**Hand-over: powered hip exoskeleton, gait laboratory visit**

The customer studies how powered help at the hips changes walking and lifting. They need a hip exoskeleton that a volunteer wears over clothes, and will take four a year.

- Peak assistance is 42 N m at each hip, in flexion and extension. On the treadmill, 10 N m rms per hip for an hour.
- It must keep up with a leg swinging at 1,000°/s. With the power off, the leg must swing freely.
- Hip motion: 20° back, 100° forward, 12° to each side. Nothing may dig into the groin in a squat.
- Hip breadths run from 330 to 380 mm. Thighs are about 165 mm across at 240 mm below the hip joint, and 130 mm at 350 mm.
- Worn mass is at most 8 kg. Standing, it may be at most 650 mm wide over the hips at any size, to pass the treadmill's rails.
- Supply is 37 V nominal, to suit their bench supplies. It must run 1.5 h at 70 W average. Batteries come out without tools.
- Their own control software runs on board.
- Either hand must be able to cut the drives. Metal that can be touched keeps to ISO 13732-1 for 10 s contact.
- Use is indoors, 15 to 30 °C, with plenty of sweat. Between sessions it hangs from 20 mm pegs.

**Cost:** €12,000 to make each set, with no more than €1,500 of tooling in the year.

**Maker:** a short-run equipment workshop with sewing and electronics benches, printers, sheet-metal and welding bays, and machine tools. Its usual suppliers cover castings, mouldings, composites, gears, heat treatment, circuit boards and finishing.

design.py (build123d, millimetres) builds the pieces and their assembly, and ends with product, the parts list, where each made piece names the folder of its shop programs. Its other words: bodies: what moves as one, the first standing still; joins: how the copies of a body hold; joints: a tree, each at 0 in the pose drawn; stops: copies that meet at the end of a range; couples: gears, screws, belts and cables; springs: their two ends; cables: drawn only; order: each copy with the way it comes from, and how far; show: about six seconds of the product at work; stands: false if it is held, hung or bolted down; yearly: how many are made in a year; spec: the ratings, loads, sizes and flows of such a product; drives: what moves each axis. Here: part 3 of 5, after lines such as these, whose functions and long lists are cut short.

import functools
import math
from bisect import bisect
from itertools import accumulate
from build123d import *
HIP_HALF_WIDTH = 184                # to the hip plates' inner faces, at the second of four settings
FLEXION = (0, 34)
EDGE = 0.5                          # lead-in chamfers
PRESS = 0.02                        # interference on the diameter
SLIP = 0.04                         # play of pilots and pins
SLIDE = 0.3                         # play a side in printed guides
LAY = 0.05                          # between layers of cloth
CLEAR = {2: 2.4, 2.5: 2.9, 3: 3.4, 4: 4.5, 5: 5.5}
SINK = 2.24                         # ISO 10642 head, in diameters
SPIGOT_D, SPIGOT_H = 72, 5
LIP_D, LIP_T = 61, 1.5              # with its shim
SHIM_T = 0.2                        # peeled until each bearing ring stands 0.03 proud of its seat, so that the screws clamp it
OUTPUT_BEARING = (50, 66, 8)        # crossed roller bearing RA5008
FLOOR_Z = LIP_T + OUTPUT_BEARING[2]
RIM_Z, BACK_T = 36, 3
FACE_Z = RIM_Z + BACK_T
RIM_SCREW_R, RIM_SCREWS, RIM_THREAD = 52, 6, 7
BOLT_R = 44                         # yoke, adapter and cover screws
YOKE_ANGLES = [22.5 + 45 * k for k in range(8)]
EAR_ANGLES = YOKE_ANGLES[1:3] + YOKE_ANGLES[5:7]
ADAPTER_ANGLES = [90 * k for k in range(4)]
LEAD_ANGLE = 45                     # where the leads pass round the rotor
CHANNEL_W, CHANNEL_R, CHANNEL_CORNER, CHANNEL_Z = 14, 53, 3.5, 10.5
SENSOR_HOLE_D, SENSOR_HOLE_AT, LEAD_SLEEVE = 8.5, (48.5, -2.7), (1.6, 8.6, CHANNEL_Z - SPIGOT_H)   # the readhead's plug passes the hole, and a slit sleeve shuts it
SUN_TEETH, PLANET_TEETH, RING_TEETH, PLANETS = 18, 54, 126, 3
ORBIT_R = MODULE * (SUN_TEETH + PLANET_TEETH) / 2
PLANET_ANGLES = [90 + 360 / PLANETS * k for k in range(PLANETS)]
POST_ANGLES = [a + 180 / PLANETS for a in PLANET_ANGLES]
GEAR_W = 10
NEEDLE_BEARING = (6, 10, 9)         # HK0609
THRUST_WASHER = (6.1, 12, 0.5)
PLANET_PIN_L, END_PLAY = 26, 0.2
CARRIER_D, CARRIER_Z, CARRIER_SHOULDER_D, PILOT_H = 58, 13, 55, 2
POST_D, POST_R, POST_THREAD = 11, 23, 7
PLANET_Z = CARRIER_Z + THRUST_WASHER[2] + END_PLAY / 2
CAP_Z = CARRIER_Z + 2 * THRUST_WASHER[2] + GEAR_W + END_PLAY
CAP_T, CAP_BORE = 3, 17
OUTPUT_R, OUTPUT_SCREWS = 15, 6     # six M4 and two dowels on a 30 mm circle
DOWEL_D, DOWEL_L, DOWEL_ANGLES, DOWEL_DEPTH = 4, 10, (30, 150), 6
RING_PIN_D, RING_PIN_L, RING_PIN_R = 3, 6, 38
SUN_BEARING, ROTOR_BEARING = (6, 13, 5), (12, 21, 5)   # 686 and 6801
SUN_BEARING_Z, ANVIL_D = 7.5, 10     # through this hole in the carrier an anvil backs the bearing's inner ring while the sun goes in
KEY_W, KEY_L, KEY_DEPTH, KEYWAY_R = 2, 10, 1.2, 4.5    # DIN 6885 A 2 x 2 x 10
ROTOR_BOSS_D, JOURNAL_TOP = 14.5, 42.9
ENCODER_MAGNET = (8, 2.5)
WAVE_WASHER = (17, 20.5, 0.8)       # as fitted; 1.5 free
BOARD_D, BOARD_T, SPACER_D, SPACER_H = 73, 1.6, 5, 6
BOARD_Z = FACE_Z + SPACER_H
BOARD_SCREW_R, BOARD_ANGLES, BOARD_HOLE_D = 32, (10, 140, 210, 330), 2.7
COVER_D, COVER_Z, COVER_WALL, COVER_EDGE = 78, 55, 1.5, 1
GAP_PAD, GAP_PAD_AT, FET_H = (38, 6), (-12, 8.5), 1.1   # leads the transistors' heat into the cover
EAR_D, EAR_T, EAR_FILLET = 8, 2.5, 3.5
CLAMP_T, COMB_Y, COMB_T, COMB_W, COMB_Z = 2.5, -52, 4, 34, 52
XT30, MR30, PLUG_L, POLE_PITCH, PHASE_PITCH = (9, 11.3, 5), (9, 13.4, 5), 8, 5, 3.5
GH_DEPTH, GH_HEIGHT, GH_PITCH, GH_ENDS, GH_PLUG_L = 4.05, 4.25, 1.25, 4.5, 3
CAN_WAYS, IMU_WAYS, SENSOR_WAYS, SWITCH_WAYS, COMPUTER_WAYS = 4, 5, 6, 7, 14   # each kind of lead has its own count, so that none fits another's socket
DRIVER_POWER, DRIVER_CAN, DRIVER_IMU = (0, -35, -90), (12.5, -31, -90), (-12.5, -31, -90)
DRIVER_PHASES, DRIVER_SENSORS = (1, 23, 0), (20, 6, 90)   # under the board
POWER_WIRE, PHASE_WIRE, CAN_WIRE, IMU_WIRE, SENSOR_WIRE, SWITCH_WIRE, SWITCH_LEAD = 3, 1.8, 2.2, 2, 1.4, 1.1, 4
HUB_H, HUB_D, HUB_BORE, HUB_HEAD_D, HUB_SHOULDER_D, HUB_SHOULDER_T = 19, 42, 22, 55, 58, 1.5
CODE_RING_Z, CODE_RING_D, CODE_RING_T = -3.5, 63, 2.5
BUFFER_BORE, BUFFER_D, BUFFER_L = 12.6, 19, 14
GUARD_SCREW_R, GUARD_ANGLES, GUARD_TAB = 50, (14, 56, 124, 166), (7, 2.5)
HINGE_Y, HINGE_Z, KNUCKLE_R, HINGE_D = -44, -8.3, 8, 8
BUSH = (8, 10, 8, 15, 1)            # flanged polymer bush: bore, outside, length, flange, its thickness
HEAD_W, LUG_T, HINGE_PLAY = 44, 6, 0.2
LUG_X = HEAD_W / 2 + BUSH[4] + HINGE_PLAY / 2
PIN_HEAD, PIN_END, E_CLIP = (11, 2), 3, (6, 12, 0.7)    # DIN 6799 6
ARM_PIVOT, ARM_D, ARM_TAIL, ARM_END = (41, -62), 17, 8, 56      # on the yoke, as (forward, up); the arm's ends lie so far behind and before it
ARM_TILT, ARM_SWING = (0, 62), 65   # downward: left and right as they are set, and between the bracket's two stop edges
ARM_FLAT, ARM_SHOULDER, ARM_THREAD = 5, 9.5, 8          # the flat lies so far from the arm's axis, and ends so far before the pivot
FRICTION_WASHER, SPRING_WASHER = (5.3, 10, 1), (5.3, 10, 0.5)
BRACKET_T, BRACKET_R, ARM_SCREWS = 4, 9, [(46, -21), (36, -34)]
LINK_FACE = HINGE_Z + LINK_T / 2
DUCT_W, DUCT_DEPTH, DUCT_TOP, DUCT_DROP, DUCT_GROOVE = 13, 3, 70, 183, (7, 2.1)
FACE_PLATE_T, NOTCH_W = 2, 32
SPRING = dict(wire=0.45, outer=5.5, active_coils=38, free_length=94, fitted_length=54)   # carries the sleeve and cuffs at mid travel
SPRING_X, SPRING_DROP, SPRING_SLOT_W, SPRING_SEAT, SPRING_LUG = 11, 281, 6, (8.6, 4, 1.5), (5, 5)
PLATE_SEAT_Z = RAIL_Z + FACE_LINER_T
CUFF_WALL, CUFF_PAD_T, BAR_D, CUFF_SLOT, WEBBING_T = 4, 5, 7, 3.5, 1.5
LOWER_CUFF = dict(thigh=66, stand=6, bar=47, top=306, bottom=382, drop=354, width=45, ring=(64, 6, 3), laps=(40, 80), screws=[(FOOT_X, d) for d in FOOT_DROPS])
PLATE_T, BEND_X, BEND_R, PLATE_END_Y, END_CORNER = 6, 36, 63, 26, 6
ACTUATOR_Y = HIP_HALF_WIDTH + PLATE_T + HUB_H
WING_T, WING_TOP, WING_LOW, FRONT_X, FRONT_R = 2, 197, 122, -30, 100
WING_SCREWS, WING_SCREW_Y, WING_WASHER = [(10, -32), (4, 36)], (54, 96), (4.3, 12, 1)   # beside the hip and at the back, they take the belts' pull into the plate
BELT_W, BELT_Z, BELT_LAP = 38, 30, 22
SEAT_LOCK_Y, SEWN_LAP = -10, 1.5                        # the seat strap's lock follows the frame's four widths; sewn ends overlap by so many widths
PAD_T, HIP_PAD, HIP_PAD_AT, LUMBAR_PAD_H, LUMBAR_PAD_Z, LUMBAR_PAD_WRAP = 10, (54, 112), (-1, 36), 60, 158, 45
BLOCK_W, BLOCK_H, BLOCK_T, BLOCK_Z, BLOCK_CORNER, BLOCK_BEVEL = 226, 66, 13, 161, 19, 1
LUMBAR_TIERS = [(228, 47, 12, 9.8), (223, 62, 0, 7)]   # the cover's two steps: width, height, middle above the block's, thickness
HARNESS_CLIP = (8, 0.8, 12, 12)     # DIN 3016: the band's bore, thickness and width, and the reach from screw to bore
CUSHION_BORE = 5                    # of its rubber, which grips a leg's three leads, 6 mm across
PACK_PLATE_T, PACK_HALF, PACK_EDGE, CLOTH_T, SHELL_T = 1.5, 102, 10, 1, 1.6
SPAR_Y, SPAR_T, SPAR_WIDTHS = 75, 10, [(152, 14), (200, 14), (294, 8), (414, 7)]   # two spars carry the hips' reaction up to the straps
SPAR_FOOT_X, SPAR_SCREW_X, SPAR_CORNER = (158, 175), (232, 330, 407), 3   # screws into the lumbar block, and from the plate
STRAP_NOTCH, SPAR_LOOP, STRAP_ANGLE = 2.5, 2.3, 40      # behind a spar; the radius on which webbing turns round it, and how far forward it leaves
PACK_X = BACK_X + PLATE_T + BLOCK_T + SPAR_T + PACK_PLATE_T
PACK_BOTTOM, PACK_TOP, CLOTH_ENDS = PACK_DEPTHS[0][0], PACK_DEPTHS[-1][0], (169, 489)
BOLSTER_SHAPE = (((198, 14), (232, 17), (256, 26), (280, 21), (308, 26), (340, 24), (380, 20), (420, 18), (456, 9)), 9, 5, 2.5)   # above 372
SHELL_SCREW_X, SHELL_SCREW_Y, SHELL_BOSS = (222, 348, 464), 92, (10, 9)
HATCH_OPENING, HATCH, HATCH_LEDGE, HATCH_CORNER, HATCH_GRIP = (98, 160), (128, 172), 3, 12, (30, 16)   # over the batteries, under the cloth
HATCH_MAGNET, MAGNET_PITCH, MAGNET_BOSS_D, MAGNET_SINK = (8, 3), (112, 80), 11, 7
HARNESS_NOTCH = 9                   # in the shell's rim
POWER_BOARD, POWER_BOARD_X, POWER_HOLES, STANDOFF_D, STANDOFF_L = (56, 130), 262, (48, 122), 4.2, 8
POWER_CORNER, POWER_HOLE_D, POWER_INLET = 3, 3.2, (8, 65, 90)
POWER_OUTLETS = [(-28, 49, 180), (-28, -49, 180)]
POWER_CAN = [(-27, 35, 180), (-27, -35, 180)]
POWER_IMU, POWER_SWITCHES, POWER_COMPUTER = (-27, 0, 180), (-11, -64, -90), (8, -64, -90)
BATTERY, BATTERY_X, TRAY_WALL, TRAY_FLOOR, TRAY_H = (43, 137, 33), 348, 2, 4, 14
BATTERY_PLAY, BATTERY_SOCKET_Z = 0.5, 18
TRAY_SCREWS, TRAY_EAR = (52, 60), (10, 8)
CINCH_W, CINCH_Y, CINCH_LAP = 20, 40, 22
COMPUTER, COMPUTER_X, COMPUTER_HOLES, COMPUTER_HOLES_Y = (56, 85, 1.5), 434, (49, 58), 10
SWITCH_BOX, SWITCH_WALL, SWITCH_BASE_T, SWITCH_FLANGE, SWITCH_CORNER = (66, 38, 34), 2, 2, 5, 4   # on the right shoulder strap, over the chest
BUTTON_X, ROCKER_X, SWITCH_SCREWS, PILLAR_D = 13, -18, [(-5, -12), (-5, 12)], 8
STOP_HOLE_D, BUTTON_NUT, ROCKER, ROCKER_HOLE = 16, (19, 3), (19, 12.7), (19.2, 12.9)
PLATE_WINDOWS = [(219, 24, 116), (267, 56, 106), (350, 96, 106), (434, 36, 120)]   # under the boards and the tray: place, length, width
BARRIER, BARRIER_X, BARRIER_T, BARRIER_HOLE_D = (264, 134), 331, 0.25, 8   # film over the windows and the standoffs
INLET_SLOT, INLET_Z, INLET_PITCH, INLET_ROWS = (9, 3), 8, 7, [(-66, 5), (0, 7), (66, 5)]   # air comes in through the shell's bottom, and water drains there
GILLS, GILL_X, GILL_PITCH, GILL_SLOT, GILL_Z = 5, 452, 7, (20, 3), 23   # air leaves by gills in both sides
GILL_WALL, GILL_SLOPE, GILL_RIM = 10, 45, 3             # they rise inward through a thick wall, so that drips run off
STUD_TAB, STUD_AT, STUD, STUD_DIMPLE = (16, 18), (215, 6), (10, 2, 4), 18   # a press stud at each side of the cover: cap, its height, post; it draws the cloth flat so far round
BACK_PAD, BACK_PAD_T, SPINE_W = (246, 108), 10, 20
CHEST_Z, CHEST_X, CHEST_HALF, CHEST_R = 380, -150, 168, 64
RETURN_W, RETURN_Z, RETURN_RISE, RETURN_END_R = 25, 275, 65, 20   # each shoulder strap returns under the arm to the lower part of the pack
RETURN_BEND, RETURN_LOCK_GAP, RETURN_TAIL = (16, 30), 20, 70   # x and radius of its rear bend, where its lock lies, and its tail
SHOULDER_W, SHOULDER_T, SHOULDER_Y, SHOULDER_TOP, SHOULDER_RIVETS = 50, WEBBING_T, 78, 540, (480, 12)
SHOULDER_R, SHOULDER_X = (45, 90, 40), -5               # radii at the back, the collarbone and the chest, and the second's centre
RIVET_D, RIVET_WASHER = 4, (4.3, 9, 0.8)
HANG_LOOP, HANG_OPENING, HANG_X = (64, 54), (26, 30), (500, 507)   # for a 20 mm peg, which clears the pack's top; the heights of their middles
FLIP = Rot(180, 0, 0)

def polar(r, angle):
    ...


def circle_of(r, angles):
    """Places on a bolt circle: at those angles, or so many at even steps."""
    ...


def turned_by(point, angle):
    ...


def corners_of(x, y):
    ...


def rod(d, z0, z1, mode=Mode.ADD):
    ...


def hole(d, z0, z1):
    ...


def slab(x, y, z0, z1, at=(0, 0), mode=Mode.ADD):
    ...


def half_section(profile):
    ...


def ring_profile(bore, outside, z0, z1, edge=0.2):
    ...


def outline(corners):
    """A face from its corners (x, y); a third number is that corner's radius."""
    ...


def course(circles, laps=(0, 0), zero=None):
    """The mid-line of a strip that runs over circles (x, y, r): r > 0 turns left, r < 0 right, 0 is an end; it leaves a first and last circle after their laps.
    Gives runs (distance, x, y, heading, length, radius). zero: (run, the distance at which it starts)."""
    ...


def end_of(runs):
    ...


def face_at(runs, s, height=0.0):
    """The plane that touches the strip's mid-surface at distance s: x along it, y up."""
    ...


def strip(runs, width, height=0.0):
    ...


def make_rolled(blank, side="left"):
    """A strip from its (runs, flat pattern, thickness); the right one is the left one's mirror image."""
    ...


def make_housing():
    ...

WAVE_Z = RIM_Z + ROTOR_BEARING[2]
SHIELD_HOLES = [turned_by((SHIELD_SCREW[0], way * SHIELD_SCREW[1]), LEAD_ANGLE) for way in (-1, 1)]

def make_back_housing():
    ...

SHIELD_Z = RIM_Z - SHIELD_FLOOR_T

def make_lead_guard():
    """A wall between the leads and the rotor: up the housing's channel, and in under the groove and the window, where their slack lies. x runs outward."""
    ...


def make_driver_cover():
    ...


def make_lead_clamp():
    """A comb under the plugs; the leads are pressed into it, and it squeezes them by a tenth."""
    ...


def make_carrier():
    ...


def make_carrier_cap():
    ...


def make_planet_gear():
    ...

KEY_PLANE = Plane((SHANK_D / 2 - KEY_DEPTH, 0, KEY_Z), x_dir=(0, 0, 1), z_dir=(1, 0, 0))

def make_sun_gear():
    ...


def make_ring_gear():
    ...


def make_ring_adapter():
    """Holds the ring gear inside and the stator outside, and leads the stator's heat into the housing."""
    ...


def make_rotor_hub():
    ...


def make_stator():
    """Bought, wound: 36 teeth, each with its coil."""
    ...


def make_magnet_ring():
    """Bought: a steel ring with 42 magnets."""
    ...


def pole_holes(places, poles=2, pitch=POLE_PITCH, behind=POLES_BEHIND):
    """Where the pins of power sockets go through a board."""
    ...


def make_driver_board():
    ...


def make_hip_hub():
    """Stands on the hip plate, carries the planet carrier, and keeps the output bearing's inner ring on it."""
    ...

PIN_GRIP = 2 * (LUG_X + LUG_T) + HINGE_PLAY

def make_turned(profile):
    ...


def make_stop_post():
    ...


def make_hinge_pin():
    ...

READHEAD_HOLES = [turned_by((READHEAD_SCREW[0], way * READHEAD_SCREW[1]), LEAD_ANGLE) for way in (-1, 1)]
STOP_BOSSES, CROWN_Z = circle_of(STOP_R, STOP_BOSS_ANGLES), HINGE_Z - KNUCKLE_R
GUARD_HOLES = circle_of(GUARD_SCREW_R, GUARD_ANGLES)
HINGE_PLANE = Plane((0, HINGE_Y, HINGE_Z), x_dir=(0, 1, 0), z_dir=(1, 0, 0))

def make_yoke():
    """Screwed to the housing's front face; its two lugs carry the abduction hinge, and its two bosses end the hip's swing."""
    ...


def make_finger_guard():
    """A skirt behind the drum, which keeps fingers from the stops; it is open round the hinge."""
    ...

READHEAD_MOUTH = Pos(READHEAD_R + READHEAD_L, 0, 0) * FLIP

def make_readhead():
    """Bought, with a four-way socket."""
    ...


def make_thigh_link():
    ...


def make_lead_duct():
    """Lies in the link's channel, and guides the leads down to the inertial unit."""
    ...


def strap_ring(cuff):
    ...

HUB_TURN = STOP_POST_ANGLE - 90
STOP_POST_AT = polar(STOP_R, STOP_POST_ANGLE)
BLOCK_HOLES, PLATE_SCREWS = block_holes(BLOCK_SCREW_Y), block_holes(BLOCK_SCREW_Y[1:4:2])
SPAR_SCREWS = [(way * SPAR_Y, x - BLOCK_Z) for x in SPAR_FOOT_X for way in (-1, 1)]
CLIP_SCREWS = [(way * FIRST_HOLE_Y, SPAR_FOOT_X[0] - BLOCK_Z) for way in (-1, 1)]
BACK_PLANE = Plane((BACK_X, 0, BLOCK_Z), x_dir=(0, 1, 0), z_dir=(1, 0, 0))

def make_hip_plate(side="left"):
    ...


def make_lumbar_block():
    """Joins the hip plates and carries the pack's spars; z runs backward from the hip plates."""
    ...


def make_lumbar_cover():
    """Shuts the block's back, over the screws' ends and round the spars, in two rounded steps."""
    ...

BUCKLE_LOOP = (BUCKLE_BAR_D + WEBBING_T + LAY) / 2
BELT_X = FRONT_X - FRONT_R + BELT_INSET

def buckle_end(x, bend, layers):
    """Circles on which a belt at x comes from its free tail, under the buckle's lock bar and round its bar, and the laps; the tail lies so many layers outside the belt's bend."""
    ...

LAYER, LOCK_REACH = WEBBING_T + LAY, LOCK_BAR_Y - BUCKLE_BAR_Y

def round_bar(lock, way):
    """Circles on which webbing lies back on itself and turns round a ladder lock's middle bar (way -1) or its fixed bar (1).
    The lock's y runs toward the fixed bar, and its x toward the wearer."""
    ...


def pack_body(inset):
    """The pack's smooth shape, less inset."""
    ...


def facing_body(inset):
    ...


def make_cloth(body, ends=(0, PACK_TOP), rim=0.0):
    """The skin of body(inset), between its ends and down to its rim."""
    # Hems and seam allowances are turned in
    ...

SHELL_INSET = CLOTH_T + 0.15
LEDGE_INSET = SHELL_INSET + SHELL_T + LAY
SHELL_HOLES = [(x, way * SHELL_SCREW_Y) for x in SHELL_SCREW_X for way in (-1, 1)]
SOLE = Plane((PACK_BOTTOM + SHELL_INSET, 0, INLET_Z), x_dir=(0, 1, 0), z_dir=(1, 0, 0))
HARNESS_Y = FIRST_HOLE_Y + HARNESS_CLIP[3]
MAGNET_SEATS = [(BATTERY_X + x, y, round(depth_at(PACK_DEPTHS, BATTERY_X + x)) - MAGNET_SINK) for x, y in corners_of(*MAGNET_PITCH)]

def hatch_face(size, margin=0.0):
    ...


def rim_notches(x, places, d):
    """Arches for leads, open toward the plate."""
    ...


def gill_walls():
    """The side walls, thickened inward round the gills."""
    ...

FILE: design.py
def make_pack_shell():
    """Its top is closed. It carries no wires; the notch there pinches the switch lead on the plate."""
    with BuildPart() as shell:
        add(pack_body(SHELL_INSET))
        add(pack_body(SHELL_INSET + SHELL_T), mode=Mode.SUBTRACT)
        split(bisect_by=Plane.XY)
        for x, y in SHELL_HOLES:
            wall = math.copysign(PACK_HALF - SHELL_INSET - SHELL_T / 2, y)
            with Locations((x, y)):
                rod(SHELL_BOSS[0], 0, SHELL_BOSS[1])
            slab(SHELL_BOSS[0], abs(wall - y), 0, SHELL_BOSS[1], (x, (wall + y) / 2))
            with Locations((x, y)):
                hole(4, 0, SHELL_BOSS[1])
        add(pack_patch(hatch_face(HATCH, HATCH_LEDGE), SHELL_INSET + SHELL_T / 2, LEDGE_INSET + SHELL_T))
        add(pack_patch(hatch_face(HATCH, SLIDE), 0, LEDGE_INSET), mode=Mode.SUBTRACT)
        extrude(hatch_face(HATCH_OPENING), PACK_HALF, mode=Mode.SUBTRACT)
        add(magnet_bosses(MAGNET_BOSS_D + 2 * (SLIDE + SHELL_T), HATCH_MAGNET[1] + SHELL_T, LEDGE_INSET + SHELL_T / 2))
        with Locations(*MAGNET_SEATS):
            hole(MAGNET_BOSS_D + 2 * SLIDE, 0, PACK_EDGE)
            hole(HATCH_MAGNET[0] + SLIDE / 2, 0, -HATCH_MAGNET[1])
        add(gill_walls())
        for way in (-1, 1):
            with BuildSketch(*[Plane((GILL_X + GILL_PITCH * (k - (GILLS - 1) / 2), way * (PACK_HALF - SHELL_INSET - SHELL_T), GILL_Z), x_dir=(0, 0, 1), z_dir=(*polar(1, way * (GILL_SLOPE - 90)), 0)) for k in range(GILLS)]):
                SlotOverall(*GILL_SLOT)
            extrude(amount=1.5 * GILL_WALL, both=True, mode=Mode.SUBTRACT)
        with BuildSketch(SOLE):
            for y, count in INLET_ROWS:
                with Locations((y, 0)), GridLocations(INLET_PITCH, 0, count, 1):
                    SlotOverall(*INLET_SLOT, rotation=90)
        extrude(amount=2 * SHELL_T, both=True, mode=Mode.SUBTRACT)
        extrude(rim_notches(PACK_BOTTOM, (-HARNESS_Y, HARNESS_Y), HARNESS_NOTCH), PACK_EDGE, both=True, mode=Mode.SUBTRACT)
        extrude(rim_notches(PACK_TOP, [-SHOULDER_Y], 0.9 * SWITCH_LEAD), PACK_EDGE, both=True, mode=Mode.SUBTRACT)
    return shell.part


def pack_patch(face, outer, inner):
    """The pack's skin between two insets, within that face."""
    with BuildPart() as patch:
        extrude(face, PACK_HALF)
        add(pack_body(outer), mode=Mode.INTERSECT)
        add(pack_body(inner), mode=Mode.SUBTRACT)
    return patch.part


def magnet_bosses(d, below, inset):
    """From so far below the magnets' seats up to the pack's shape, less inset."""
    with BuildPart() as bosses:
        with Locations(*MAGNET_SEATS):
            rod(d, -below, 2 * PACK_EDGE)
        add(pack_body(inset), mode=Mode.INTERSECT)
    return bosses.part


def make_battery_hatch():
    """Lies flush on the shell's ledge; its four bosses locate it, their magnets hold it, and a finger lifts it by the slot."""
    with BuildPart() as hatch:
        add(pack_patch(hatch_face(HATCH), SHELL_INSET, SHELL_INSET + SHELL_T))
        add(magnet_bosses(MAGNET_BOSS_D, 0, SHELL_INSET + SHELL_T / 2))
        with Locations(*MAGNET_SEATS):
            hole(HATCH_MAGNET[0] + SLIDE / 2, 0, HATCH_MAGNET[1])
        with BuildSketch():
            with Locations((BATTERY_X + BATTERY_PITCH / 2, 0)):
                SlotOverall(*HATCH_GRIP, rotation=90)
        extrude(amount=PACK_HALF, mode=Mode.SUBTRACT)
    return hatch.part


PACK_HOLES, SPAR_HOLES = ([(x, way * SPAR_Y) for x in row for way in (1, -1)] for row in (SPAR_FOOT_X[1:], SPAR_SCREW_X))

POWER_POSTS = [(POWER_BOARD_X + x, y) for x, y in corners_of(*POWER_HOLES)]
COMPUTER_POSTS = [(COMPUTER_X + x, COMPUTER_HOLES_Y + y) for x, y in corners_of(*COMPUTER_HOLES)]
TRAY_HOLES = [(BATTERY_X + x, y) for x, y in corners_of(2 * TRAY_SCREWS[0], 2 * TRAY_SCREWS[1])]
SHOULDER_HOLES = [(SHOULDER_RIVETS[0], way * SHOULDER_Y + aside * SHOULDER_RIVETS[1]) for way in (1, -1, 0) for aside in (-1, 1)]   # the last two hold the hang loop


def pack_plate_outline():
    with BuildSketch() as face:
        with Locations(((PACK_BOTTOM + PACK_TOP) / 2, 0)):
            RectangleRounded(PACK_TOP - PACK_BOTTOM - 2 * SHELL_INSET, 2 * (PACK_HALF - SHELL_INSET), PACK_EDGE)
    return face.sketch


def pack_plate_face():
    with BuildSketch() as face:
        add(pack_plate_outline())
        for places, d in ((SHELL_HOLES + TRAY_HOLES + SPAR_HOLES, CLEAR[3]), (PACK_HOLES, CLEAR[5]), (SHOULDER_HOLES, RIVET_D + 0.1)):
            with Locations(*places):
                Circle(d / 2, mode=Mode.SUBTRACT)
        for x, length, width in PLATE_WINDOWS:
            with Locations((x, 0)):
                RectangleRounded(length, width, PACK_EDGE, mode=Mode.SUBTRACT)
    return face.sketch


def make_pack_plate():
    with BuildPart() as plate:
        extrude(pack_plate_face(), PACK_PLATE_T)
        chamfer(plate.faces().sort_by(Axis.Z)[0].outer_wire().edges(), EDGE)
        with Locations(*POWER_POSTS, *COMPUTER_POSTS):
            hole(STANDOFF_D, 0, PACK_PLATE_T)
    return plate.part


def spar_face():
    side = [(x, width / 2, SPAR_CORNER if k in (0, len(SPAR_WIDTHS) - 1) else PACK_HALF) for k, (x, width) in enumerate(SPAR_WIDTHS)]
    return outline(side + [(x, -y, r) for x, y, r in side[::-1]])


STRAP_NOTCHES = [(RETURN_Z, RETURN_W + 2), (CHEST_Z, BELT_W + 2)]


def make_pack_spar():
    """Stands on the lumbar block, in front of the plate; the straps pass between the two, in its notches."""
    with BuildPart() as spar:
        extrude(spar_face(), SPAR_T)
        for x, length in STRAP_NOTCHES:
            slab(length, SPAR_Y, SPAR_T - STRAP_NOTCH, SPAR_T, (x, 0), Mode.SUBTRACT)
        for row, d in ((SPAR_FOOT_X, CLEAR[5]), (SPAR_SCREW_X, 3)):
            with Locations(*[(x, 0) for x in row]):
                hole(d, 0, SPAR_T)
    return spar.part


def sweat_barrier_face():
    with BuildSketch() as face:
        with Locations((BARRIER_X, 0)):
            RectangleRounded(*BARRIER, PACK_EDGE)
        with Locations(*TRAY_HOLES):
            Circle(BARRIER_HOLE_D / 2, mode=Mode.SUBTRACT)
    return face.sketch


def make_sweat_barrier():
    """Self-adhesive film on the plate's front, which seals its windows."""
    with BuildPart() as barrier:
        extrude(sweat_barrier_face(), BARRIER_T)
    return barrier.part


def back_pad_face():
    with BuildSketch() as face:
        with Locations((BARRIER_X, 0)):
            RectangleRounded(*BACK_PAD, PACK_EDGE)
            SlotOverall(BACK_PAD[0] - 2 * SPINE_W, SPINE_W, mode=Mode.SUBTRACT)
    return face.sketch


def make_back_pad():
    with BuildPart() as pad:
        extrude(back_pad_face(), BACK_PAD_T)
    return pad.part


def make_back_pad_facing():
    """Quilted cloth over the back pad, between the spars."""
    return make_cloth(facing_body)


BATTERY_PITCH = BATTERY[0] + 2 * BATTERY_PLAY + TRAY_WALL
TRAY_L, TRAY_W = 2 * BATTERY_PITCH + TRAY_WALL, BATTERY[1] + 2 * BATTERY_PLAY + 2 * TRAY_WALL


def make_battery_tray():
    with BuildPart() as tray:
        with BuildSketch():
            RectangleRounded(TRAY_L, TRAY_W, TRAY_WALL)
        extrude(amount=TRAY_H)
        with BuildSketch():
            with Locations(*corners_of(2 * TRAY_SCREWS[0] - TRAY_EAR[0], 2 * TRAY_SCREWS[1])):
                SlotCenterToCenter(TRAY_EAR[0], TRAY_EAR[0])
        extrude(amount=TRAY_EAR[1])
        for way in (-1, 1):
            slab(BATTERY[0] + 2 * BATTERY_PLAY, BATTERY[1] + 2 * BATTERY_PLAY, TRAY_FLOOR, TRAY_H, (way * BATTERY_PITCH / 2, 0), Mode.SUBTRACT)
            slab(BATTERY[0] - 2 * TRAY_EAR[0], CINCH_Y, 0, TRAY_FLOOR, (way * BATTERY_PITCH / 2, 0), Mode.SUBTRACT)
            slab(2 * TRAY_L, CINCH_W + 2, 0, WEBBING_T + SLIDE, (0, way * CINCH_Y), Mode.SUBTRACT)
        with Locations(*corners_of(2 * TRAY_SCREWS[0], 2 * TRAY_SCREWS[1])):
            hole(4, 0, TRAY_EAR[1])
    return tray.part


def battery_strap_blank():
    """Under the tray and over both packs, where its ends close on each other."""
    r, x = 2 * WEBBING_T, TRAY_L / 2 + WEBBING_T / 2 + SLIDE
    low, high = WEBBING_T / 2 + LAY, TRAY_FLOOR + BATTERY[2] + WEBBING_T / 2
    over = high + WEBBING_T + LAY
    runs = course([(CINCH_LAP, high, 0), (r - x, high - r, r), (r - x - 1, low + r, r), (x - r + 1, low + r, r), (x - r, over - r, r), (-CINCH_LAP, over, 0)])
    return runs, strip(runs, CINCH_W), WEBBING_T


def make_battery_strap():
    return make_rolled(battery_strap_blank())


def make_power_board():
    with BuildPart() as board:
        with BuildSketch():
            RectangleRounded(*POWER_BOARD, POWER_CORNER)
            with Locations(*corners_of(*POWER_HOLES)):
                Circle(POWER_HOLE_D / 2, mode=Mode.SUBTRACT)
        extrude(amount=BOARD_T)
        pole_holes([POWER_INLET, *POWER_OUTLETS])
    return board.part


def make_computer():
    """Bought: a single-board computer with its heat sink, three port blocks and header."""
    length, width, t = COMPUTER
    with BuildPart() as computer:
        with BuildSketch():
            RectangleRounded(length, width, 3)
            with Locations(*[(x, y + COMPUTER_HOLES_Y) for x, y in corners_of(*COMPUTER_HOLES)]):
                Circle(1.35, mode=Mode.SUBTRACT)
        extrude(amount=t)
        with Locations((-18, -32), (0, -32), (18, -32)):
            slab(14, 19, t, t + 15)
        slab(5, 50, t, t + 8.5, (-COMPUTER_HOLES[0] / 2, COMPUTER_HOLES_Y))
        slab(18, 18, t, t + 3, (2, 13))
        with GridLocations(4, 1, 5, 1):
            slab(1.5, 18, t + 3, t + 10, (2, 13))
    return computer.part


SWITCH_TOP = SWITCH_BASE_T + SWITCH_BOX[2]


def make_switch_base():
    """Its flange is sewn to the shoulder strap; x runs down the strap."""
    with BuildPart() as base:
        add(make_block(SWITCH_BOX[0] + 2 * SWITCH_FLANGE, SWITCH_BOX[1] + 2 * SWITCH_FLANGE, SWITCH_BASE_T, SWITCH_CORNER + SWITCH_FLANGE))
        with Locations(*SWITCH_SCREWS):
            rod(PILLAR_D, 0, SWITCH_TOP - SWITCH_WALL)
            hole(4, SWITCH_TOP - SWITCH_WALL, SWITCH_TOP - SWITCH_WALL - PILLAR_D)
    return base.part


def make_switch_box():
    """Carries the stop button and the main switch where the wearer sees them, and either hand reaches them; its notch pinches their lead."""
    length, width, height = SWITCH_BOX
    with BuildPart() as box:
        add(Pos(0, 0, SWITCH_BASE_T) * make_block(length, width, height, SWITCH_CORNER))
        fillet(box.edges().group_by(Axis.Z)[-1], SWITCH_WALL)
        add(Pos(0, 0, SWITCH_BASE_T) * make_block(length - 2 * SWITCH_WALL, width - 2 * SWITCH_WALL, height - SWITCH_WALL, SWITCH_CORNER - SWITCH_WALL), mode=Mode.SUBTRACT)
        with Locations((BUTTON_X, 0)):
            hole(STOP_HOLE_D + SLIDE, 0, SWITCH_TOP)
        slab(*ROCKER_HOLE, 0, SWITCH_TOP, (ROCKER_X, 0), Mode.SUBTRACT)
        with Locations(*SWITCH_SCREWS):
            hole(CLEAR[3], 0, SWITCH_TOP)
        extrude(Pos(0, 0, SWITCH_BASE_T) * rim_notches(-length / 2, [0], 0.9 * SWITCH_LEAD), 2 * SWITCH_WALL, both=True, mode=Mode.SUBTRACT)
    return box.part


def make_stop_button():
    """Bought: a latching mushroom button for a 16 mm hole."""
    with BuildPart() as button:
        rod(STOP_HOLE_D, -26, 0)
        rod(STOP_HOLE_D + 6, 0, 3)
        rod(STOP_HOLE_D - 2, 3, 10)
        rod(29, 10, 19)
        fillet(button.edges().group_by(Axis.Z)[-1], 5)
    return button.part


def make_button_nut():
    with BuildPart() as nut:
        with BuildSketch():
            RegularPolygon(BUTTON_NUT[0] / 2, 6, major_radius=False)
            Circle(STOP_HOLE_D / 2, mode=Mode.SUBTRACT)
        extrude(amount=BUTTON_NUT[1])
    return nut.part


def make_main_switch():
    with BuildPart() as switch:
        slab(*ROCKER, -11, 0)
        slab(7.8, 4.8, -17, -11)
        slab(21, 15, 0, 2)
        extrude(Plane.XZ * outline([(-8.3, 2), (8.3, 2), (8.3, 5), (0, 3.2), (-8.3, 3)]), 5, both=True)
    return switch.part


PLATE_FRONT_X = PACK_X - PACK_PLATE_T


def round_spar(x, layers):
    """Circles on which webbing, with its lower edge at x, comes from under the arm, goes round the left spar, and leaves again so many layers behind itself."""
    (x0, w0), (x1, w1) = next(pair for pair in zip(SPAR_WIDTHS, SPAR_WIDTHS[1:]) if pair[1][0] > x)
    inset, (c, s) = (SPAR_LOOP - LAYER / 2) / math.sqrt(2), polar(1, STRAP_ANGLE)
    half = (w0 + (w1 - w0) * (x - x0) / (x1 - x0)) / 2 - inset
    front, rear, across = PLATE_FRONT_X - SPAR_T + inset, PLATE_FRONT_X - STRAP_NOTCH - inset, 2 * (half + SPAR_LOOP)
    return [(front, half - SPAR_Y, -SPAR_LOOP), (rear, half - SPAR_Y, -SPAR_LOOP), (rear, -half - SPAR_Y, -SPAR_LOOP),
            (front + (layers * LAYER - across * s) / c, half - across - SPAR_Y, SPAR_LOOP)]


def chest_bend(layers=0):
    return CHEST_X + CHEST_R, CHEST_R - CHEST_HALF, CHEST_R + layers * LAYER


def chest_strap_blank():
    """From the buckle on the breastbone, under the arm and round the spar; its end is sewn back onto it."""
    circles, (tail, _) = buckle_end(CHEST_X, chest_bend(), 1)
    loop, (c, s), lap = round_spar(CHEST_Z - BELT_W / 2, 1), polar(1, STRAP_ANGLE), SEWN_LAP * BELT_W
    (x0, y0, _), (x1, y1, _), y = loop[0], loop[-1], CHEST_R - CHEST_HALF
    rear = (x0 + ((y - y0) * s - SPAR_LOOP - CHEST_R) / c, y, CHEST_R)
    runs = course([*circles, rear, *loop, (x1 - SPAR_LOOP * c - lap * s, y1 + SPAR_LOOP * s - lap * c, 0)], (tail, 0))
    return runs, strip(runs, BELT_W, CHEST_Z), WEBBING_T


def make_chest_strap():
    return make_rolled(chest_strap_blank())


def shoulder_strap_blank():
    """From its rivets over the shoulder, and down across the chest strap and its tail; drawn from the side, with y up."""
    x, front, (rear_r, top_r, chest_r) = PLATE_FRONT_X - SHOULDER_T / 2, CHEST_X - 2 * LAYER, SHOULDER_R
    runs = course([(x, SHOULDER_RIVETS[0] - SHOULDER_RIVETS[1], 0), (x - rear_r, SHOULDER_TOP - rear_r, rear_r), (SHOULDER_X, SHOULDER_TOP - top_r, top_r),
                   (front + chest_r, CHEST_Z + BELT_W / 2, chest_r), (front, CHEST_Z - BELT_W / 2, 0)])
    with BuildSketch() as blank:
        add(strip(runs, SHOULDER_W))
        with Locations(*[(SHOULDER_RIVETS[1], way * SHOULDER_RIVETS[1]) for way in (-1, 1)]):
            Circle(RIVET_WASHER[0] / 2, mode=Mode.SUBTRACT)
    return runs, blank.sketch, SHOULDER_T


def make_shoulder_strap():
    return make_rolled(shoulder_strap_blank())


def hang_loop_face():
    with BuildSketch() as face:
        with Locations((HANG_X[0], 0)):
            RectangleRounded(*HANG_LOOP, PACK_EDGE)
        with Locations((HANG_X[1], 0)):
            RectangleRounded(*HANG_OPENING, PACK_EDGE, mode=Mode.SUBTRACT)
        with Locations(*SHOULDER_HOLES[4:]):
            Circle(RIVET_WASHER[0] / 2, mode=Mode.SUBTRACT)
    return face.sketch


def make_hang_loop():
    """By which the device is hung up; the peg passes over the pack's top."""
    with BuildPart() as loop:
        extrude(hang_loop_face(), WEBBING_T)
    return loop.part


RETURN_CENTRE = RETURN_BEND[0], RETURN_BEND[1] - CHEST_HALF - 3 * LAYER
RETURN_LOCK = Pos(*RETURN_CENTRE, RETURN_Z) * Rot(0, 0, -STRAP_ANGLE) * Pos(RETURN_BEND[1] + BUCKLE_LOOP, RETURN_LOCK_GAP) * Rot(0, 180, 0)


def lower_shoulder_strap_blank():
    """Sewn onto the shoulder strap's end, it sweeps down under the arm to the ladder lock beside the pack, which sets the shoulder strap's length."""
    front, tail, half = CHEST_X - 3 * LAYER, RETURN_BEND[1] + LAYER, RETURN_W / 2
    tail_x = RETURN_BEND[0] + RETURN_LOCK_GAP - LOCK_REACH + tail * math.radians(90 - STRAP_ANGLE) - RETURN_TAIL
    runs = course([(front, SHOULDER_W / 2 - SHOULDER_Y, 0), chest_bend(3), (*RETURN_CENTRE, RETURN_BEND[1]),
                   *[(x, y, -r) for x, y, r in round_bar(RETURN_LOCK, -1)[::-1]], (*RETURN_CENTRE, -tail), (tail_x, RETURN_CENTRE[1] - tail, 0)])
    level, top = runs[3][0], CHEST_Z + BELT_W / 2
    radius = ((level - SHOULDER_W) ** 2 + RETURN_RISE ** 2) / (2 * RETURN_RISE)
    on_edge = lambda s, way: (s, RETURN_Z + radius - math.sqrt((radius - way * half) ** 2 - (level - s) ** 2))
    with BuildSketch() as blank:
        with BuildLine():
            RadiusArc(on_edge(level, -1), on_edge(0, -1), radius + half)
            Polyline(on_edge(0, -1), (0, top), (SHOULDER_W, top), on_edge(SHOULDER_W, 1))
            RadiusArc(on_edge(level, 1), on_edge(SHOULDER_W, 1), radius - half)
            Polyline(on_edge(level, 1), (end_of(runs), RETURN_Z + half), (end_of(runs), RETURN_Z - half), on_edge(level, -1))
        make_face()
        fillet(blank.vertices().sort_by_distance(on_edge(0, -1))[0], RETURN_END_R)
    return runs, blank.sketch, WEBBING_T


def make_lower_shoulder_strap(side="left"):
    return make_rolled(lower_shoulder_strap_blank(), side)


def shoulder_anchor_strap_blank():
    """A sewn ring, round the ladder lock's fixed bar and the spar."""
    (x, y, _), loop = round_bar(RETURN_LOCK, 1)[1], round_spar(RETURN_Z - RETURN_W / 2, 2)
    runs = course([(*loop[-1][:2], SPAR_LOOP + LAYER), (x, y, -BUCKLE_LOOP), *loop, (x, y, -BUCKLE_LOOP - LAYER)], zero=(1, -RETURN_W))[1:-1]
    return runs, outline([(s, RETURN_Z + way * RETURN_W / 2) for s, way in ((0, -1), (end_of(runs), -1), (end_of(runs), 1), (0, 1))]), WEBBING_T


def make_shoulder_anchor_strap():
    return make_rolled(shoulder_anchor_strap_blank())


# ================================================================ standard parts
def make_screw(standard, d, length):
    """ISO 4762 cap, ISO 7380 button or ISO 10642 countersunk screw, with its hexagon socket."""
    r, tip = d / 2, 0.11 * d
    shank = [(0, -length), (r, -length, tip)]
    with BuildPart() as screw:
        if standard == "ISO4762":
            head, top, key = {2: 3.8, 5: 8.5}[d] / 2, d, 0.8 * d
            revolve(half_section(shank + [(r, 0), (head, 0), (head, top, 0.1 * d), (0, top)]), Axis.Z)
        elif standard == "ISO10642":
            head, top, key = SINK * r, 0, 0.63 * d
            revolve(half_section(shank + [(r, r - head), (head, 0), (0, 0)]), Axis.Z)
        else:
            head, top, key = 0.95 * d, 0.55 * d, 0.63 * d
            with BuildSketch(Plane.XZ):
                with BuildLine():
                    Polyline((0.4 * d, top), (0, top), (0, -length), (r - tip, -length), (r, tip - length), (r, 0), (head, 0), (head, 0.15 * top))
                    RadiusArc((head, 0.15 * top), (0.4 * d, top), -d)
                make_face()
            revolve(axis=Axis.Z)
        with BuildSketch(Plane.XY.offset(top)):
            RegularPolygon(key / 2, 6, major_radius=False)
        extrude(amount=-0.4 * d, mode=Mode.SUBTRACT)
    return screw.part


def make_ring(bore, outside, length, edge=0.0):
    """A washer, spacer, insert or bearing ring, standing on z = 0."""
    return make_turned(ring_profile(bore, outside, 0, length, edge) if edge else [c[:2] for c in ring_profile(bore, outside, 0, length)])


def make_bearing_ring(bearing, which):
    bore, outside, width = bearing
    share = (outside - bore) * (0.32 if which == "inner" else 0.38)
    return make_ring(bore, bore + share, width, 0.3) if which == "inner" else make_ring(bore + share + 0.4 if bore < 50 else LIP_D - 2, outside, width, 0.3)


def make_rotor_bearing_ring(which):
    bore, outside, width = ROTOR_BEARING
    with BuildPart() as ring:
        add(make_bearing_ring(ROTOR_BEARING, which))
        with Locations((0, 0, width / 2)):
            Torus((bore + outside) / 4, width / 4 + SLIP * (which == "inner"), mode=Mode.SUBTRACT if which == "inner" else Mode.ADD)
    return ring.part


def make_output_inner_ring():
    return make_ring(OUTPUT_BEARING[0], LIP_D - 2.4, OUTPUT_BEARING[2], 0.3)


def make_dowel(d, length):
    return make_turned([(0, 0), (d / 2, 0, d / 10), (d / 2, length, d / 10), (0, length)])


def make_magnet(d, length):
    return make_turned([(0, 0), (d / 2, 0, 0.2), (d / 2, length, 0.2), (0, length)])


def make_insert(d, length):
    return make_turned([c[:2] for c in ring_profile(d, d + 1, -length, 0)])


def make_key():
    with BuildPart() as key:
        with BuildSketch(KEY_PLANE):
            SlotOverall(KEY_L, KEY_W)
        extrude(amount=KEY_W)
    return key.part


def make_hinge_bush():
    bore, outside, length, flange, t = BUSH
    return make_turned([(bore / 2, t), (flange / 2, t), (flange / 2, 0), (outside / 2, 0), (outside / 2, t - length, 0.3), (bore / 2, t - length)])


def make_slide_spring():
    return make_ring(SPRING["outer"] - 2 * SPRING["wire"], SPRING["outer"], SPRING["fitted_length"])


def make_e_clip():
    groove, outside, t = E_CLIP
    with BuildPart() as clip:
        rod(outside, 0, t)
        hole(groove, 0, t)
        slab(outside, 0.88 * groove, 0, t, (outside / 2, 0), Mode.SUBTRACT)
    return clip.part


def make_rivet(grip):
    with BuildPart() as rivet:
        with BuildSketch(Plane.XZ):
            with BuildLine():
                head, high = 0.875 * RIVET_D, 0.6 * RIVET_D
                Polyline((head, 0), (RIVET_D / 2, 0), (RIVET_D / 2, -grip), (head, -grip))
                RadiusArc((head, -grip), (0, -grip - high), RIVET_D)
                Line((0, -grip - high), (0, high))
                RadiusArc((0, high), (head, 0), RIVET_D)
            make_face()
        revolve(axis=Axis.Z)
    return rivet.part


def make_harness_clip():
    """A cushioned P-clip under a pack screw, which takes the pull of a leg's three leads; its bore lies along x."""
    bore, band, width, reach = HARNESS_CLIP
    with BuildPart() as clip:
        slab(width, reach + width / 2, 0, 2 * band, (0, reach / 2 - width / 4))
        with Locations(Plane((0, reach, band + bore / 2), z_dir=(1, 0, 0))):
            rod(bore + 2 * band, -width / 2, width / 2)
            hole(bore, -width, width)
        hole(CLEAR[5], 0, 2 * band)
    return clip.part


def make_clip_cushion():
    bore, band, width, reach = HARNESS_CLIP
    with BuildPart() as cushion:
        with Locations(Plane((0, reach, band + bore / 2), z_dir=(1, 0, 0))):
            rod(bore, -width / 2, width / 2)
            hole(CUSHION_BORE, -width, width)
    return cushion.part


def make_press_stud():
    d, height, post = STUD
    return make_turned([(0, -CLOTH_T), (post / 2, -CLOTH_T), (post / 2, 0), (d / 2, 0), (d / 2, height, height / 2), (0, height)])


def make_block(length, width, height, corner):
    """A case that stands on z = 0."""
    with BuildPart() as block:
        with BuildSketch():
            RectangleRounded(length, width, corner)
        extrude(amount=height)
    return block.part


def gh(ways):
    return GH_DEPTH, GH_ENDS + GH_PITCH * (ways - 1), GH_HEIGHT


def plug_nose(size, grip=0.0):
    """One corner is cut, which keys the plug."""
    _, width, height = size
    y, low, high = width / 2 - 0.9 + grip, 0.7 - grip, height - 0.7 + grip
    return Plane.YZ * outline([(-y, low), (y, low), (y, high - 1), (y - 1, high), (-y, high)])


def make_socket(size):
    """Lies on the board, with its mouth at x = 0, facing +x."""
    depth, width, height = size
    with BuildPart() as socket:
        slab(depth, width, 0, height, (-depth / 2, 0))
        extrude(plug_nose(size), 1 - depth, mode=Mode.SUBTRACT)
    return socket.part


BATTERY_MOUTH = Pos(0, BATTERY[1] / 2, BATTERY_SOCKET_Z) * Rot(0, 0, 90)


def make_battery():
    """Bought: a cased pack with an XT30 socket in its end."""
    with BuildPart() as battery:
        add(make_block(*BATTERY, 3))
        extrude(BATTERY_MOUTH * plug_nose(XT30), 1 - XT30[0], mode=Mode.SUBTRACT)
    return battery.part


def make_plug(size, length):
    depth, width, height = size
    with BuildPart() as plug:
        slab(length, width - 1, 0.1, height, (length / 2, 0))
        chamfer(plug.edges().filter_by(Axis.X), EDGE)
        extrude(plug_nose(size, PRESS), 1.2 - depth)
    return plug.part


# ================================================================ where things stand
PELVIS = Pos(0, 0, LOWER_CUFF["bottom"])
HANDS = (-1, 1)                                          # the sign of y on the left and on the right
AXES = [PELVIS * Pos(0, hand * ACTUATOR_Y, 0) * (Rot(0, 0, 0) if hand < 0 else Rot(0, 0, 180)) * Rot(90, 0, 0) for hand in HANDS]
HOUSING_TURNS = [hand * angle for hand, angle in zip(HANDS, FLEXION)]
CARRIER_TURNS = [-hand * HUB_TURN for hand in HANDS]
LEGS = [axis * Rot(0, 0, turn) for axis, turn in zip(AXES, HOUSING_TURNS)]
CARRIERS = [axis * Rot(0, 0, turn) for axis, turn in zip(AXES, CARRIER_TURNS)]
RING_TURNS = [a - b for a, b in zip(HOUSING_TURNS, CARRIER_TURNS)]
PLANET_PLACES = [carrier * Pos(*polar(ORBIT_R, a), PLANET_Z) * Rot(0, 0, a + (ring - a) * RING_TEETH / PLANET_TEETH) for carrier, ring in zip(CARRIERS, RING_TURNS) for a in PLANET_ANGLES]
ROTORS = [carrier * Rot(0, 0, PLANET_ANGLES[0] + (180 - (ring - PLANET_ANGLES[0]) * RING_TEETH) / SUN_TEETH) for carrier, ring in zip(CARRIERS, RING_TURNS)]
HINGES = [leg * HINGE_PLANE.location for leg in LEGS]
DRIVERS = [leg * Pos(0, 0, BOARD_Z) for leg in LEGS]
SIDE_FACES = [axis * Pos(0, 0, -HUB_H - PLATE_T) for axis in AXES]
BRACKETS = [LEGS[0] * Rot(0, 180, 0), LEGS[1] * Pos(0, 0, -BRACKET_T)]
PIVOTS = [leg * Pos(hand * ARM_PIVOT[0], ARM_PIVOT[1]) * Rot(0, 0, -hand * tilt) for leg, hand, tilt in zip(LEGS, HANDS, ARM_TILT)]
ARMS = [pivot * Plane((0, 0, FRICTION_WASHER[2] + ARM_FLAT), x_dir=(0, 0, -1), z_dir=(hand, 0, 0)).location for pivot, hand in zip(PIVOTS, HANDS)]
BLOCK = PELVIS * BACK_PLANE.location * Pos(0, 0, PLATE_T)
PACK = PELVIS * Plane((PACK_X, 0, 0), x_dir=(0, 0, 1), z_dir=(1, 0, 0)).location
POST_TOP = STANDOFF_L - PACK_PLATE_T
POWER = PACK * Pos(POWER_BOARD_X, 0, POST_TOP)
TRAY = PACK * Pos(BATTERY_X, 0, 0)
BUCKLES = [PELVIS * Pos(BELT_X - BUCKLE_LOOP, 0, BELT_Z), PELVIS * Pos(CHEST_X - BUCKLE_LOOP, 0, CHEST_Z)]
SHOULDERS = [PELVIS * Pos(0, hand * SHOULDER_Y, 0) * Rot(90, 0, 0) for hand in HANDS]
COLLAR_RUN = shoulder_strap_blank()[0][4]
SWITCHES = SHOULDERS[1] * face_at([COLLAR_RUN], COLLAR_RUN[0] + COLLAR_RUN[4] / 2).location * Pos(0, 0, SHOULDER_T / 2)
CLIPS = [BLOCK * Pos(y, z, BLOCK_T + LUMBAR_TIERS[0][3]) * Rot(0, 0, math.copysign(90, -y)) for y, z in CLIP_SCREWS]
PACK_FRONT = PACK * Pos(0, 0, -PACK_PLATE_T) * FLIP
BOLSTERS = [PACK_FRONT * Pos(0, hand * (PACK_HALF - BOLSTER_SHAPE[1])) for hand in HANDS]
SPRING_PLACE = Pos(SPRING_X, -SPRING_DROP, HINGE_Z) * Rot(-90, 0, 0)


def on(frames, points=((0, 0),), z=0.0, flip=False):
    """A place at each point in each frame, at height z; flipped, a screw points toward +z."""
    return [frame * Pos(*point, z) * (FLIP if flip else Rot(0, 0, 0)) for frame in frames for point in points]


def on_plates(points, z=0.0, flip=False):
    """Places at points (x backward, height) on both hip plates, z outward from their inner faces."""
    return [place for face, hand in zip(SIDE_FACES, HANDS) for place in on([face], [(-hand * x, y) for x, y in points], z, flip)]


def cuff_places(cuff):
    return [leg * Pos(0, -cuff["drop"], 0) * Rot(-90, 0, 0) for leg in LEGS]


def strap_places(cuff):
    """The right strap is the left one upside down."""
    return [place * Rot(0, turn, 0) for place, turn in zip(cuff_places(cuff), (0, 180))]


def mouths(boards, spots, under=False):
    return [board * Pos(x, y, 0 if under else BOARD_T) * Rot(0, 0, facing) * (FLIP if under else Rot(0, 0, 0)) for board in boards for x, y, facing in spots]


POWER_MOUTHS = mouths(DRIVERS, [DRIVER_POWER]) + mouths([POWER], [*POWER_OUTLETS, POWER_INLET])
SIGNAL_MOUTHS = mouths(DRIVERS, [DRIVER_CAN]) + mouths([POWER], POWER_CAN)
IMU_MOUTHS = mouths(DRIVERS, [DRIVER_IMU]) + mouths([POWER], [POWER_IMU])
PHASE_MOUTHS, SENSOR_MOUTHS = mouths(DRIVERS, [DRIVER_PHASES], True), mouths(DRIVERS, [DRIVER_SENSORS], True)
LEAD_WAYS = [leg * Rot(0, 0, LEAD_ANGLE) for leg in LEGS]
BATTERIES = on([TRAY], [(way * BATTERY_PITCH / 2, 0) for way in (-1, 1)], TRAY_FLOOR)
BATTERY_MOUTHS = [battery * BATTERY_MOUTH for battery in BATTERIES]
SWITCH_MOUTH, COMPUTER_MOUTH = mouths([POWER], [POWER_SWITCHES, POWER_COMPUTER])
DIALS = [place * Plane((strap_ring(LOWER_CUFF)[0], sum(strap_ring(LOWER_CUFF)[1:]) + WEBBING_T / 2, 0), x_dir=(-1, 0, 0), z_dir=(0, 1, 0)).location for place in strap_places(LOWER_CUFF)]
SHOULDER_GRIP = round(PACK_PLATE_T + SHOULDER_T + RIVET_WASHER[2], 1)
RETURNS = [PELVIS, PELVIS * Pos(0, 0, 2 * RETURN_Z) * FLIP]
STUDS = [PACK * Pos(STUD_AT[0], -hand * PACK_HALF, STUD_AT[1]) * Rot(90 * hand, 0, 0) for hand in HANDS]
WING_SEATS = on_plates(WING_SCREWS, -WING_T, True) + on([BLOCK], [(hand * y, 0) for hand in HANDS for y in WING_SCREW_Y], -PLATE_T - WING_T, True)
HIP_PADS = [PELVIS * Plane.XZ.offset(y).location * Pos(*HIP_PAD_AT) for y in (HIP_HALF_WIDTH - WING_T - PAD_T, WING_T - HIP_HALF_WIDTH)]
PACK_SEATS = on([BLOCK], SPAR_SCREWS[:2], BLOCK_T + SPAR_T) + on([PACK], PACK_HOLES) + on(CLIPS, z=2 * HARNESS_CLIP[1])
FACE_PLATE_Z = PLATE_SEAT_Z + FACE_PLATE_T

# name: standard, thread, length
SCREWS = {
    "Adapter screw": ("ISO10642", 3, 8), "Cap screw": ("ISO10642", 3, 10), "Rim screw": ("ISO7380", 3, 8), "Driver screw": ("ISO7380", 2.5, 12),
    "Cover screw": ("ISO7380", 3, 6), "Clamp screw": ("ISO7380", 3, 8), "Yoke screw": ("ISO10642", 3, 14),
    "Readhead screw": ("ISO4762", 2, 6), "Guard screw": ("ISO7380", 3, 6), "Hub screw": ("ISO10642", 4, 35), "Post screw": ("ISO10642", 5, 16),
    "Duct screw": ("ISO10642", 3, 6), "Rail screw": ("ISO7380", 3, 6), "Cuff screw": ("ISO7380", 3, 18), "Slide stop screw": ("ISO7380", 3, 14),
    "Block screw": ("ISO10642", 5, 16), "Arm screw": ("ISO7380", 4, 8), "Cord screw": ("ISO7380", 5, 25), "Pack screw with thread lock": ("ISO7380", 5, 20),
    "Pivot screw": ("ISO7380", 5, 12), "Wing screw": ("ISO7380", 4, 8), "Spar screw": ("ISO7380", 3, 8),
    "Shell screw": ("ISO7380", 3, 8), "Power board screw": ("ISO7380", 3, 6), "Computer screw": ("ISO7380", 2.5, 6), "Lead guard screw": ("ISO10642", 3, 5), "Switch box screw": ("ISO7380", 3, 6),
}
# Screws that go into metal are set with medium thread lock
screw = functools.cache(lambda name: make_screw(*SCREWS[name]))
copies = lambda places, piece: [place * piece for place in places]

if __name__ == "__main__":
    assembly = Compound(children=[
        PELVIS * make_hip_plate("left"),  # Left hip plate-1
        PELVIS * make_hip_plate("right"),  # Right hip plate-1
        BLOCK * make_lumbar_block(),  # Lumbar block-1
        BLOCK * Pos(0, 0, BLOCK_T) * make_lumbar_cover(),  # Lumbar cover-1
        *copies(on([BLOCK], PLATE_SCREWS, -PLATE_T, True), screw("Block screw")),  # Block screw
        *copies(CARRIERS, make_hip_hub()),  # Hip hub
        *copies(on(CARRIERS, circle_of(OUTPUT_R, OUTPUT_SCREWS), -HUB_H - PLATE_T, True), screw("Hub screw")),  # Hub screw
        *copies([p for c in CARRIERS for z in (LIP_T - DOWEL_L / 2, -HUB_H - PLATE_T) for p in on([c], circle_of(OUTPUT_R, DOWEL_ANGLES), z)], make_dowel(DOWEL_D, DOWEL_L)),  # Hub dowel
        *copies(on(CARRIERS, z=CODE_RING_Z), make_ring(HUB_HEAD_D, CODE_RING_D, CODE_RING_T)),  # Joint encoder ring

        *copies(on_plates([STOP_POST_AT], PLATE_T), make_stop_post()),  # Stop post
        *copies(on_plates([STOP_POST_AT], 0, True), screw("Post screw")),  # Post screw
        *copies(CARRIERS, make_carrier()),  # Carrier
        *copies(CARRIERS, make_carrier_cap()),  # Carrier cap
        *copies(on(CARRIERS, circle_of(POST_R, POST_ANGLES), CAP_Z + CAP_T), screw("Cap screw")),  # Cap screw
        *copies(on(CARRIERS, circle_of(ORBIT_R, PLANET_ANGLES), LIP_T), make_dowel(NEEDLE_BEARING[0], PLANET_PIN_L)),  # Planet pin
        *copies([p for c in CARRIERS for z in (CARRIER_Z, CAP_Z - THRUST_WASHER[2]) for p in on([c], circle_of(ORBIT_R, PLANET_ANGLES), z)], make_ring(*THRUST_WASHER)),  # Thrust washer
        *copies(PLANET_PLACES, make_planet_gear()),  # Planet gear
        *copies(on(PLANET_PLACES, z=(GEAR_W - NEEDLE_BEARING[2]) / 2), make_ring(NEEDLE_BEARING[0] + SLIP, *NEEDLE_BEARING[1:], 0.3)),  # Needle bearing
        *copies(on(CARRIERS, z=LIP_T), make_output_inner_ring()),  # Output bearing inner ring
        *copies(on(LEGS, z=LIP_T), make_bearing_ring(OUTPUT_BEARING, "outer")),  # Output bearing outer ring
        *copies(on(CARRIERS, z=FLOOR_Z), make_ring(OUTPUT_BEARING[0] + 0.2, CARRIER_SHOULDER_D, SHIM_T)),  # Inner bearing shim
        *copies(on(LEGS, z=LIP_T - SHIM_T), make_ring(LIP_D, OUTPUT_BEARING[1] - 0.2, SHIM_T)),  # Outer bearing shim
        *copies(on(ROTORS, z=SUN_BEARING_Z), make_bearing_ring(SUN_BEARING, "inner")),  # Sun bearing inner ring
        *copies(on(CARRIERS, z=SUN_BEARING_Z), make_bearing_ring(SUN_BEARING, "outer")),  # Sun bearing outer ring
        *copies(on(ROTORS, z=RIM_Z), make_rotor_bearing_ring("inner")),  # Rotor bearing inner ring
        *copies(on(LEGS, z=RIM_Z), make_rotor_bearing_ring("outer")),  # Rotor bearing outer ring
        *copies(on(LEGS, z=WAVE_Z), make_ring(*WAVE_WASHER)),  # Wave washer
        *copies(ROTORS, make_sun_gear()),  # Sun gear
        *copies(ROTORS, make_key()),  # Sun key
        *copies(ROTORS, make_rotor_hub()),  # Rotor hub
        *copies(ROTORS, make_magnet_ring()),  # Motor rotor
        *copies(on(ROTORS, z=JOURNAL_TOP - ENCODER_MAGNET[1]), make_magnet(*ENCODER_MAGNET)),  # Encoder magnet
        *copies(LEGS, make_housing()),  # Housing
        *copies(LEGS, make_ring_gear()),  # Ring gear
        *copies(LEGS, make_ring_adapter()),  # Ring adapter
        *copies(on(LEGS, circle_of(RING_PIN_R, POST_ANGLES), SPIGOT_H), make_dowel(RING_PIN_D, RING_PIN_L)),  # Ring pin
        *copies(on(LEGS, circle_of(BOLT_R, ADAPTER_ANGLES), SPIGOT_H, True), screw("Adapter screw")),  # Adapter screw
        *copies(LEGS, make_stator()),  # Motor stator
        *copies(LEGS, make_back_housing()),  # Back housing
        *copies(LEAD_WAYS, make_lead_guard()),  # Lead guard
        *copies(on(LEGS, SHIELD_HOLES, SHIELD_Z, True), screw("Lead guard screw")),  # Lead guard screw
        *copies(on(LEGS, circle_of(RIM_SCREW_R, RIM_SCREWS), FACE_Z), screw("Rim screw")),  # Rim screw
        *copies(on(LEGS, circle_of(BOARD_SCREW_R, BOARD_ANGLES), FACE_Z), make_ring(BOARD_HOLE_D, SPACER_D, SPACER_H)),  # Driver spacer
        *copies(DRIVERS, make_driver_board()),  # Driver board
        *copies(on(DRIVERS, circle_of(BOARD_SCREW_R, BOARD_ANGLES), BOARD_T), screw("Driver screw")),  # Driver screw
        *copies(LEGS, make_driver_cover()),  # Driver cover
        *copies(on(DRIVERS, [GAP_PAD_AT], BOARD_T + FET_H), make_block(*GAP_PAD, COVER_Z - COVER_WALL - BOARD_Z - BOARD_T - FET_H, EDGE)),  # Gap pad
        *copies(on(LEGS, circle_of(BOLT_R, EAR_ANGLES[:2]), FACE_Z + EAR_T), screw("Cover screw")),  # Cover screw
        *copies(LEGS, make_lead_clamp()),  # Lead clamp
        *copies(on(LEGS, circle_of(BOLT_R, EAR_ANGLES[2:]), FACE_Z + EAR_T + CLAMP_T), screw("Clamp screw")),  # Clamp screw
        *copies(POWER_MOUTHS, make_socket(XT30)),  # Power socket
        *copies(POWER_MOUTHS + BATTERY_MOUTHS, make_plug(XT30, PLUG_L)),  # Power plug
        *copies(SIGNAL_MOUTHS, make_socket(gh(CAN_WAYS))),  # Signal socket
        *copies(SIGNAL_MOUTHS, make_plug(gh(CAN_WAYS), GH_PLUG_L)),  # Signal plug
        *copies(IMU_MOUTHS, make_socket(gh(IMU_WAYS))),  # Inertial socket
        *copies(IMU_MOUTHS, make_plug(gh(IMU_WAYS), GH_PLUG_L)),  # Inertial plug
        SWITCH_MOUTH * make_socket(gh(SWITCH_WAYS)),  # Switch socket-1
        SWITCH_MOUTH * make_plug(gh(SWITCH_WAYS), GH_PLUG_L),  # Switch plug-1
        *copies(PHASE_MOUTHS, make_socket(MR30)),  # Phase socket
        *copies(PHASE_MOUTHS, make_plug(MR30, PLUG_L)),  # Phase plug
        *copies(SENSOR_MOUTHS, make_socket(gh(SENSOR_WAYS))),  # Sensor socket
        *copies(SENSOR_MOUTHS, make_plug(gh(SENSOR_WAYS), GH_PLUG_L)),  # Sensor plug
        COMPUTER_MOUTH * make_socket(gh(COMPUTER_WAYS)),  # Computer socket-1
        COMPUTER_MOUTH * make_plug(gh(COMPUTER_WAYS), GH_PLUG_L),  # Computer plug-1
        *copies(LEGS, make_yoke()),  # Yoke
        *copies(on(LEGS, circle_of(BOLT_R, YOKE_ANGLES), 0, True), screw("Yoke screw")),  # Yoke screw
        *copies(LEAD_WAYS, make_readhead()),  # Joint encoder readhead
        *copies([head * READHEAD_MOUTH for head in LEAD_WAYS], make_plug(gh(4), GH_PLUG_L)),  # Readhead plug
        *copies(on(LEGS, READHEAD_HOLES, -2, True), screw("Readhead screw")),  # Readhead screw
        *copies(on(LEGS, [turned_by(SENSOR_HOLE_AT, LEAD_ANGLE)], CHANNEL_Z - LEAD_SLEEVE[2]), make_ring(*LEAD_SLEEVE)),  # Lead sleeve
        *copies(on(LEGS, STOP_BOSSES, CROWN_Z + EDGE), make_ring(BUFFER_BORE, BUFFER_D, BUFFER_L)),  # Stop buffer
        *copies(LEGS, make_finger_guard()),  # Finger guard
        *copies(on(LEGS, GUARD_HOLES, -GUARD_TAB[1], True), screw("Guard screw")),  # Guard screw
        *copies(on(HINGES, z=-LUG_X - LUG_T), make_hinge_pin()),  # Hinge pin
        *copies(on(HINGES, z=PIN_GRIP - LUG_X - LUG_T), make_e_clip()),  # Hinge clip
        *copies([hinge * turn * Pos(0, 0, HEAD_W / 2) for hinge in HINGES for turn in (Rot(0, 0, 0), FLIP)], make_hinge_bush()),  # Hinge bush
        *copies(LEGS, make_thigh_link()),  # Thigh link
        *copies(LEGS, make_lead_duct()),  # Lead duct
        *copies(on(LEGS, [(0, -DUCT_DROP)], LINK_FACE), screw("Duct screw")),  # Duct screw
